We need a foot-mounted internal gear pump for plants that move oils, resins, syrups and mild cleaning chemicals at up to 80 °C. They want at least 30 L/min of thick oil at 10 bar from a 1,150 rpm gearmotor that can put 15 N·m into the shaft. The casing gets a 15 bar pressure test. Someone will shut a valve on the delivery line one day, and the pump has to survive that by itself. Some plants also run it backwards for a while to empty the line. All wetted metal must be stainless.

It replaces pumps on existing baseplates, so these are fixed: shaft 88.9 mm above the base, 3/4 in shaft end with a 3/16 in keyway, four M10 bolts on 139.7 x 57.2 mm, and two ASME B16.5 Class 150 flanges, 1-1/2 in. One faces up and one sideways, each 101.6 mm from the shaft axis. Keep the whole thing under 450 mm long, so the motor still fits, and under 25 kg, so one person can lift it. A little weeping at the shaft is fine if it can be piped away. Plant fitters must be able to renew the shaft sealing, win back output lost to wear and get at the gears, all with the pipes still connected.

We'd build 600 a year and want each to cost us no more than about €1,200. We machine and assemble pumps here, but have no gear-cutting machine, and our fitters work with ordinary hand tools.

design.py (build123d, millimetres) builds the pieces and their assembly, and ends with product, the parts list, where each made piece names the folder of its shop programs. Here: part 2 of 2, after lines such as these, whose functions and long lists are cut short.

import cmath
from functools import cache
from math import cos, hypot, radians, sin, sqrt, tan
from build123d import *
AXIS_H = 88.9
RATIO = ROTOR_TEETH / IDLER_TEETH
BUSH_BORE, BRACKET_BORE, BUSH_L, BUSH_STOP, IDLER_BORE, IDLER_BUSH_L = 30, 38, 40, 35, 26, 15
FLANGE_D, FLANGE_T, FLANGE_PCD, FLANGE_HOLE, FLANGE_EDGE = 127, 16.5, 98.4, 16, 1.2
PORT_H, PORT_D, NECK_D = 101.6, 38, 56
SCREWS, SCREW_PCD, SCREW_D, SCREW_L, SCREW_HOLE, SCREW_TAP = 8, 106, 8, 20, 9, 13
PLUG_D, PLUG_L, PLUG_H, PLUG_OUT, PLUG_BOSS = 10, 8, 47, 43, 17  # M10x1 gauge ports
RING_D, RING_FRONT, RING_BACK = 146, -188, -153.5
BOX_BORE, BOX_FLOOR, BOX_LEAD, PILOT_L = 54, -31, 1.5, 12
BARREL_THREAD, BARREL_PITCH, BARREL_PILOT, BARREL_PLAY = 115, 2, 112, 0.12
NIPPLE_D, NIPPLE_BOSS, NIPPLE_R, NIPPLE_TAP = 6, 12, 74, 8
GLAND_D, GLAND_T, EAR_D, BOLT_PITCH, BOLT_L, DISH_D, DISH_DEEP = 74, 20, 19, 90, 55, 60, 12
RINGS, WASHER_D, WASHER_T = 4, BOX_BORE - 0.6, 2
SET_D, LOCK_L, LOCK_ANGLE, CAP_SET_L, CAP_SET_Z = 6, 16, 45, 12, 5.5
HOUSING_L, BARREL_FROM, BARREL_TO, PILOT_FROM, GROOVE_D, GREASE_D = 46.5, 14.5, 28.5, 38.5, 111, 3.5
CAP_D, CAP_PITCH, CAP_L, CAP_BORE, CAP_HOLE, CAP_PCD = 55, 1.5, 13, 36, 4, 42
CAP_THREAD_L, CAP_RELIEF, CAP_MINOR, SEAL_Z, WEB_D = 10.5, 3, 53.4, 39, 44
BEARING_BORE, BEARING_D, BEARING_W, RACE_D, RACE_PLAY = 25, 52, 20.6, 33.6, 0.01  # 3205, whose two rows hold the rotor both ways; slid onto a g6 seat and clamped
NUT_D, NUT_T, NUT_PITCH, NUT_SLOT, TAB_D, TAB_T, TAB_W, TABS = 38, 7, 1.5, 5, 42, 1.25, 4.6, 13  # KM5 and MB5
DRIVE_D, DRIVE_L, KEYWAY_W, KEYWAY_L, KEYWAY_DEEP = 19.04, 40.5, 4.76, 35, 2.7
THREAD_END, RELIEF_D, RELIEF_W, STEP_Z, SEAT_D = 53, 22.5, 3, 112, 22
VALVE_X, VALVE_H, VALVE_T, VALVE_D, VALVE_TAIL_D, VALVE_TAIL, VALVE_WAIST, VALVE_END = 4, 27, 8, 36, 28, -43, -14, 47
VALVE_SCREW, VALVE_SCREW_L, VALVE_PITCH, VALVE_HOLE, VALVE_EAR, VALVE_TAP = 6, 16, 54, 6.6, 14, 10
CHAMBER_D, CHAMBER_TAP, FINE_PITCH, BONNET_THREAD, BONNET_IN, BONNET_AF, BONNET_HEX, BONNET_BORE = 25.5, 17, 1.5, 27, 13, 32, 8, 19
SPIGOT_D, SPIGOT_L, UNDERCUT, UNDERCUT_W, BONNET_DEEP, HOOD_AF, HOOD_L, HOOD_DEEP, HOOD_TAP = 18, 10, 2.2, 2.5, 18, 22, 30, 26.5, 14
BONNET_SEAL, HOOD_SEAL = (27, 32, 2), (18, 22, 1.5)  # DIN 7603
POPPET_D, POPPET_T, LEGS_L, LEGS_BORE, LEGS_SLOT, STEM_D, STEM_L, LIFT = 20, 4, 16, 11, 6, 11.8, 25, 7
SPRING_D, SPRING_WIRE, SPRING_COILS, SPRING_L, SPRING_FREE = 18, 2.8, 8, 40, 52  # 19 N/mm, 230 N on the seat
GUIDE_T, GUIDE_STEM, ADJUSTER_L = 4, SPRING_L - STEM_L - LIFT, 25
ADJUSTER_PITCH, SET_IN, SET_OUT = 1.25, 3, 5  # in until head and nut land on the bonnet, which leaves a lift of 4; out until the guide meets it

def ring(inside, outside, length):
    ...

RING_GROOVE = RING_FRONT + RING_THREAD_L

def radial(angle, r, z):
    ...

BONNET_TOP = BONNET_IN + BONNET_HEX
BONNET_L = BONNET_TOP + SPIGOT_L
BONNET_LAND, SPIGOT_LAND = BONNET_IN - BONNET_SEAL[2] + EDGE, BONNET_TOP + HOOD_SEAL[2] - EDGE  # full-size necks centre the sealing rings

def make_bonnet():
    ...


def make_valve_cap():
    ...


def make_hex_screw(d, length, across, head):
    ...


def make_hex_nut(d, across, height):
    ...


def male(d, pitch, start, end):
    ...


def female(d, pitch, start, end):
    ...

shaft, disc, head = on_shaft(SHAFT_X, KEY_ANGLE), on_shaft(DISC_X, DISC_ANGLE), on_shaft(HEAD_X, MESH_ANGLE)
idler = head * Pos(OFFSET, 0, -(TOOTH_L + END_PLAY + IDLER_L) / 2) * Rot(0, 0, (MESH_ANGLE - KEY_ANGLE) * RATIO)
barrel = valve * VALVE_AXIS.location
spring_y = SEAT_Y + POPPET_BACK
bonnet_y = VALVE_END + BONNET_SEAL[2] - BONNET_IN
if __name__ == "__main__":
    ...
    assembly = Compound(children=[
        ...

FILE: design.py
        barrel * Pos(0, 0, VALVE_END) * ring(*BONNET_SEAL),  # Bonnet gasket-1
        barrel * Pos(0, 0, bonnet_y) * make_bonnet(),  # Bonnet-1
        barrel * Pos(0, 0, spring_y + SPRING_L + GUIDE_T + ADJUSTER_L) * make_hex_screw(SCREW_D, ADJUSTER_L, 13, 5.3),  # Adjusting screw-1
        barrel * Pos(0, 0, bonnet_y + BONNET_L) * make_hex_nut(SCREW_D, 13, 4),  # Adjusting locknut-1
        barrel * Pos(0, 0, bonnet_y + BONNET_TOP) * ring(*HOOD_SEAL),  # Cap gasket-1
        barrel * Pos(0, 0, bonnet_y + BONNET_TOP + HOOD_SEAL[2]) * Rot(0, 0, 30) * make_valve_cap(),  # Valve cap-1
    ])

    def made(folder, material="stainless steel 316", finish="stainless steel", **more):
        return {"folder": folder, "material": material, "finish": finish, **more}

    def bought(name, finish="stainless steel", **more):
        return {"bought": name, "finish": finish, **more}

    def copies(name, first, last=None):
        return [f"{name}-{k}" for k in range(first, (last or first) + 1)]

    def put(names, way=None, travel=0):
        return {"put": names.split(", ") if isinstance(names, str) else names, **({"from": list(way), "travel": travel} if way else {})}

    def point(place, x=0, y=0, z=0):
        return list((place * Pos(x, y, z)).position)

    def way(place):
        return list(place.z_axis.direction)

    front, back, outward = (-1, 0, 0), (1, 0, 0), way(barrel)
    turn_in, turn_out = (travel * 360 / ADJUSTER_PITCH for travel in (SET_IN, SET_OUT))
    bearing = "double-row angular contact ball bearing DIN 628-3 3205, 25 x 52 x 20.6"
    product = {
        "name": "Sealed internal gear pump",
        "yearly": 600,
        "pieces": {
            "Bracket": made("bracket", threads=[female(BARREL_THREAD, BARREL_PITCH, [RING_FRONT, 0, 0], [RING_GROOVE, 0, 0])]),
            "Case": made("case"),
            "Head": made("head"),
            "Rotor": made("rotor"),
            "Idler": made("idler", "stainless steel 420"),
            "Idler pin": made("idler_pin"),
            "Shaft": made("shaft", finish="polished stainless steel", threads=[male(BEARING_BORE, NUT_PITCH, [0, 0, DRIVE_L], [0, 0, THREAD_END])]),
            "Gland": made("gland"),
            "Packing washer": made("packing_washer"),
            "Case gasket": made("case_gasket", "PTFE", "dark grey plastic"),
            "Bearing housing": made("bearing_housing", "cast iron", "#5c5c5e paint", threads=[
                male(BARREL_THREAD, BARREL_PITCH, [0, 0, BARREL_FROM], [0, 0, BARREL_TO]), female(CAP_D, CAP_PITCH, [0, 0, 0], [0, 0, CAP_THREAD_L])]),
            "End cap": made("end_cap", "steel C45", "#5c5c5e paint", threads=[male(CAP_D, CAP_PITCH, [0, 0, 0], [0, 0, CAP_L])]),
            "Outer collar": made("outer_collar", "stainless steel 420"),
            "Inner collar": made("inner_collar", "stainless steel 420"),
            "Half ring": made("half_ring", "stainless steel 304"),
            "Valve body": made("valve_body", threads=[female(BONNET_THREAD, FINE_PITCH, [0, VALVE_END, VALVE_H], [0, VALVE_END - CHAMBER_TAP, VALVE_H])]),
            "Valve gasket": made("valve_gasket", "PTFE", "dark grey plastic"),
            "Poppet": made("poppet"),
            "Valve spring": made("valve_spring", "stainless steel 304"),  # a coil, drawn as the tube that it fills
            "Spring guide": made("spring_guide"),
            "Bonnet": made("bonnet", threads=[male(BONNET_THREAD, FINE_PITCH, [0, 0, 0], [0, 0, BONNET_LAND - UNDERCUT_W]),
                                              male(SPIGOT_D, FINE_PITCH, [0, 0, SPIGOT_LAND + UNDERCUT_W], [0, 0, BONNET_L]),
                                              female(SCREW_D, ADJUSTER_PITCH, [0, 0, BONNET_L], [0, 0, BONNET_DEEP])]),
            "Valve cap": made("valve_cap", threads=[female(SPIGOT_D, FINE_PITCH, [0, 0, 0], [0, 0, HOOD_TAP])]),
            "Case screw": bought(f"ISO4017 M8x{SCREW_L}", material="stainless steel 316"),
            "Valve screw": bought(f"ISO4017 M6x{VALVE_SCREW_L}", material="stainless steel 316"),
            "Gland bolt": bought(f"ISO4017 M8x{BOLT_L}", material="stainless steel 316"),
            "Gland washer": bought("ISO7089 M8", material="stainless steel 316"),
            "Gland nut": bought("ISO4032 M8", material="stainless steel 316"),
            "Adjusting screw": bought(f"ISO4017 M8x{ADJUSTER_L}", material="stainless steel 316"),
            "Adjusting locknut": bought("ISO4035 M8", material="stainless steel 316"),
            "Housing set screw": bought(f"ISO4026 M6x{LOCK_L}", "blackened steel"),
            "Cap set screw": bought("nylon-tipped grub screw M6x12", "blackened steel", material="steel", threads=[male(SET_D, 1, [0, 0, 0], [0, 0, -CAP_SET_L])]),
            "Pipe plug": bought("taper screw plug DIN906 M10x1, A4, hexagon socket 5", material="stainless steel 316", threads=[male(PLUG_D, 1, [0, 0, 0], [0, 0, -PLUG_L])]),  # tapered 1:16 and fitted with sealant
            "Grease nipple": bought("straight grease fitting DIN 71412 A M6x1, A4", material="stainless steel 316", threads=[male(NIPPLE_D, 1, [0, 0, 0], [0, 0, -5.5])]),  # of the bracket's own metal, since it gets wet
            "Bearing outer ring": bought(bearing, "steel", material="bearing steel 100Cr6", grams=120),
            "Bearing inner ring": bought(bearing, "steel", material="bearing steel 100Cr6", grams=60),
            "Locknut": bought("bearing locknut DIN 981 KM5, M25x1.5", "steel", material="steel", threads=[female(BEARING_BORE, NUT_PITCH, [0, 0, 0], [0, 0, NUT_T])]),
            "Tab washer": bought("tab washer DIN 5406 MB5", "steel", material="steel"),  # its tab is bent once the nut is tight, but drawn bent throughout
            # Both lips point to the drive end: fresh grease passes through the bearing, and the old leaves under the cap's lip
            "Lip seal": bought("rotary shaft seal 35 x 47 x 7, type A, nbr", "black rubber", material="rubber NBR", grams=11),
            "Bracket bushing": bought("carbon-graphite bush DIN 1850-4 M 30 x 38 x 40, bore D7, outside v6", "dark grey plastic", material="carbon graphite", grams=30),
            "Idler bushing": bought("carbon-graphite bush DIN 1850-4 M 20 x 26 x 15, bore E7, outside s6", "dark grey plastic", material="carbon graphite", grams=6),
            "Rotor key": bought("parallel key DIN6885 A 6 x 6 x 20, stainless steel", material="stainless steel 316"),
            "Packing ring": bought("die-formed packing ring 30 x 54 x 10, braided PTFE and graphite", "dark grey plastic", material="PTFE and graphite braid", grams=24),  # split rings, drawn whole and as fitted
            "Bonnet gasket": bought("flat sealing ring DIN 7603 27 x 32 x 2, fibre", "dark grey plastic", material="fibre", grams=1),  # the bonnet's thread squeezes it a tenth
            "Cap gasket": bought("flat sealing ring DIN 7603 18 x 22 x 1.5, fibre", "dark grey plastic", material="fibre", grams=0.3),  # the cap's thread squeezes it a tenth
        },

        # The housing's thread sets the end play, and the nuts take the gland up by 11; both stand here as set and locked
        "bodies": {
            "frame": ["Bracket-1"],
            "rotor": ["Shaft-1", "Rotor-1", "Rotor key-1", "Bearing inner ring-1", "Inner collar-1", "Outer collar-1", "Half ring-1", "Half ring-2", "Tab washer-1", "Locknut-1"],
            "idler": ["Idler-1", "Idler bushing-1"],
            "poppet": ["Poppet-1"],
            "adjuster": ["Adjusting screw-1", "Spring guide-1"],  # the spring holds the guide against the screw's tip; it need not turn
            "nut": ["Adjusting locknut-1"],
        },
        "joins": [["Bracket bushing-1", "Bracket-1", "press"], ["Idler bushing-1", "Idler-1", "press"], ["Idler pin-1", "Head-1", "press"], ["Rotor-1", "Shaft-1", "press"],
                  ["Lip seal-1", "End cap-1", "press"], ["Lip seal-2", "Bearing housing-1", "press"]],
        "joints": [
            {"name": "shaft", "type": "hinge", "on": "frame", "moves": "rotor", "at": [0, 0, AXIS_H], "axis": back},
            {"name": "idler", "type": "hinge", "on": "frame", "moves": "idler", "at": point(idler), "axis": back},
            {"name": "relief", "type": "slide", "on": "frame", "moves": "poppet", "at": point(barrel), "axis": outward, "range": [0, LIFT]},
            {"name": "setting", "type": "screw", "on": "frame", "moves": "adjuster", "at": point(barrel), "axis": outward, "pitch": ADJUSTER_PITCH,
             "range": [-turn_in, turn_out], "after": {"lock": turn_in}, "holds_by": ["Adjusting locknut-1", "Bonnet-1"]},
            {"name": "lock", "type": "screw", "on": "adjuster", "moves": "nut", "at": point(barrel), "axis": outward, "pitch": ADJUSTER_PITCH,
             "range": [0, turn_in], "holds_by": ["Adjusting locknut-1", "Bonnet-1"]},
        ],
        "couples": [{"follows": "idler", "drive": "shaft", "ratio": RATIO, "between": ["Idler-1", "Rotor-1"]}],
        "stops": [{"joint": "relief", "at": 0, "between": ["Poppet-1", "Valve body-1"]}, {"joint": "relief", "at": LIFT, "between": ["Poppet-1", "Spring guide-1"]},
                  {"joint": "setting", "at": -turn_in, "between": ["Adjusting locknut-1", "Bonnet-1"]}, {"joint": "setting", "at": turn_out, "between": ["Spring guide-1", "Bonnet-1"]},
                  {"joint": "lock", "at": 0, "between": ["Adjusting locknut-1", "Bonnet-1"]}, {"joint": "lock", "at": turn_in, "between": ["Adjusting locknut-1", "Adjusting screw-1"]}],
        "springs": [{"copy": "Valve spring-1", "from": ["poppet", point(barrel, z=spring_y)], "to": ["adjuster", point(barrel, z=spring_y + SPRING_L)]}],

        "order": [
            put("Bracket-1"), put("Bracket bushing-1", back, 50), put("Grease nipple-1", (0, 1, 0), 20), put("Case gasket-1", back, 20),
            {"group": "case", "steps": [put("Case-1"), put("Pipe plug-1", (0, 1, 0), 30), put("Pipe plug-2", (0, 0, -1), 30)]},
            put("@case", back, 40),
            *[{"put": copies("Case screw", first, last), "path": [[-36, 0, 0], [0, side * 100, 0]]} for first, last, side in ((1, 2, -1), (3, 6, 1), (7, 8, -1))],
            {"group": "rotor", "steps": [put("Shaft-1"), put("Rotor key-1", way(shaft * radial(0, 0, 0)), 15), put("Rotor-1", back, 30)]},
            put("@rotor", back, 380),
            {"group": "idler", "steps": [put("Idler-1"), put("Idler bushing-1", back, 20)]},
            {"group": "head", "steps": [put("Head-1"), put("Idler pin-1", front, 45), put("@idler", front, 20), put("Case gasket-2", front, 45)]},
            put("@head", back, 80), put(copies("Case screw", SCREWS + 1, 2 * SCREWS), back, 30),
            put("Packing washer-1", front, 240), *[put(name, front, 240) for name in copies("Packing ring", 1, RINGS)[::-1]],
            put("Gland bolt-1", (0, -1, 0), 40), put("Gland bolt-2", (0, 1, 0), 40), put("Gland-1", front, 190),
            put(copies("Gland washer", 1, 2), front, 20), put(copies("Gland nut", 1, 2), front, 20),
            put("Half ring-1", (0, -1, 0), 15), put("Half ring-2", (0, 1, 0), 15), put("Inner collar-1", front, 110),
            {"group": "cap", "steps": [put("End cap-1"), put("Lip seal-1", back, 15)]},
            {"group": "housing", "steps": [put("Bearing housing-1"), put("Lip seal-2", back, 15), put("Bearing outer ring-1, Bearing inner ring-1", front, 35), put("@cap", front, 20),
                                           put("Cap set screw-1", way(disc * radial(0, 0, 0)), 50), put("Cap set screw-2", way(disc * radial(180, 0, 0)), 50)]},
            put("@housing", front, 110), put("Outer collar-1", front, 75), put("Tab washer-1", front, 60), put("Locknut-1", front, 55),
            put(copies("Housing set screw", 1, 2), front, 20),
            {"group": "screw", "steps": [put("Adjusting screw-1"), put("Adjusting locknut-1", [-v for v in outward], 25)]},
            {"group": "valve", "steps": [put("Valve body-1"), *[put(name, outward, 70) for name in (
                "Poppet-1", "Valve spring-1", "Spring guide-1", "Bonnet gasket-1", "Bonnet-1", "@screw", "Cap gasket-1", "Valve cap-1")]]},
            put(copies("Valve gasket", 1, 2), back, 30), put("@valve", back, 30), put(copies("Valve screw", 1, 4), back, 50),
        ],
        "show": [{"move": {"shaft": 720}, "seconds": 4, "steady": True}, {"move": {"shaft": 900, "relief": LIFT}, "seconds": 1, "steady": True},
                 {"move": {"shaft": 1080, "relief": 0}, "seconds": 1, "steady": True}],
        "tolerances": {"Bracket": {"features": [{"at": [PILOT_L - BUSH_L / 2, 0, BRACKET_BORE / 2], "size": "H7"}]}},
        "stands": False,
        "mounted": ["Bracket-1"],
        "spec": {
            "size": [None, None, AXIS_H + PORT_H],
            "mates": [["Case-1", f"PCD {FLANGE_PCD}"]],
            "loads": [{"in": "Case-1", "bar": 10}, {"joint": "shaft", "newton_metres": 15}],
            "flows": [{"of": "oil", "bar": 10, "in": [0, 5 - PORT_H, AXIS_H], "out": [0, 0, AXIS_H + PORT_H - 5]}],
        },
    }
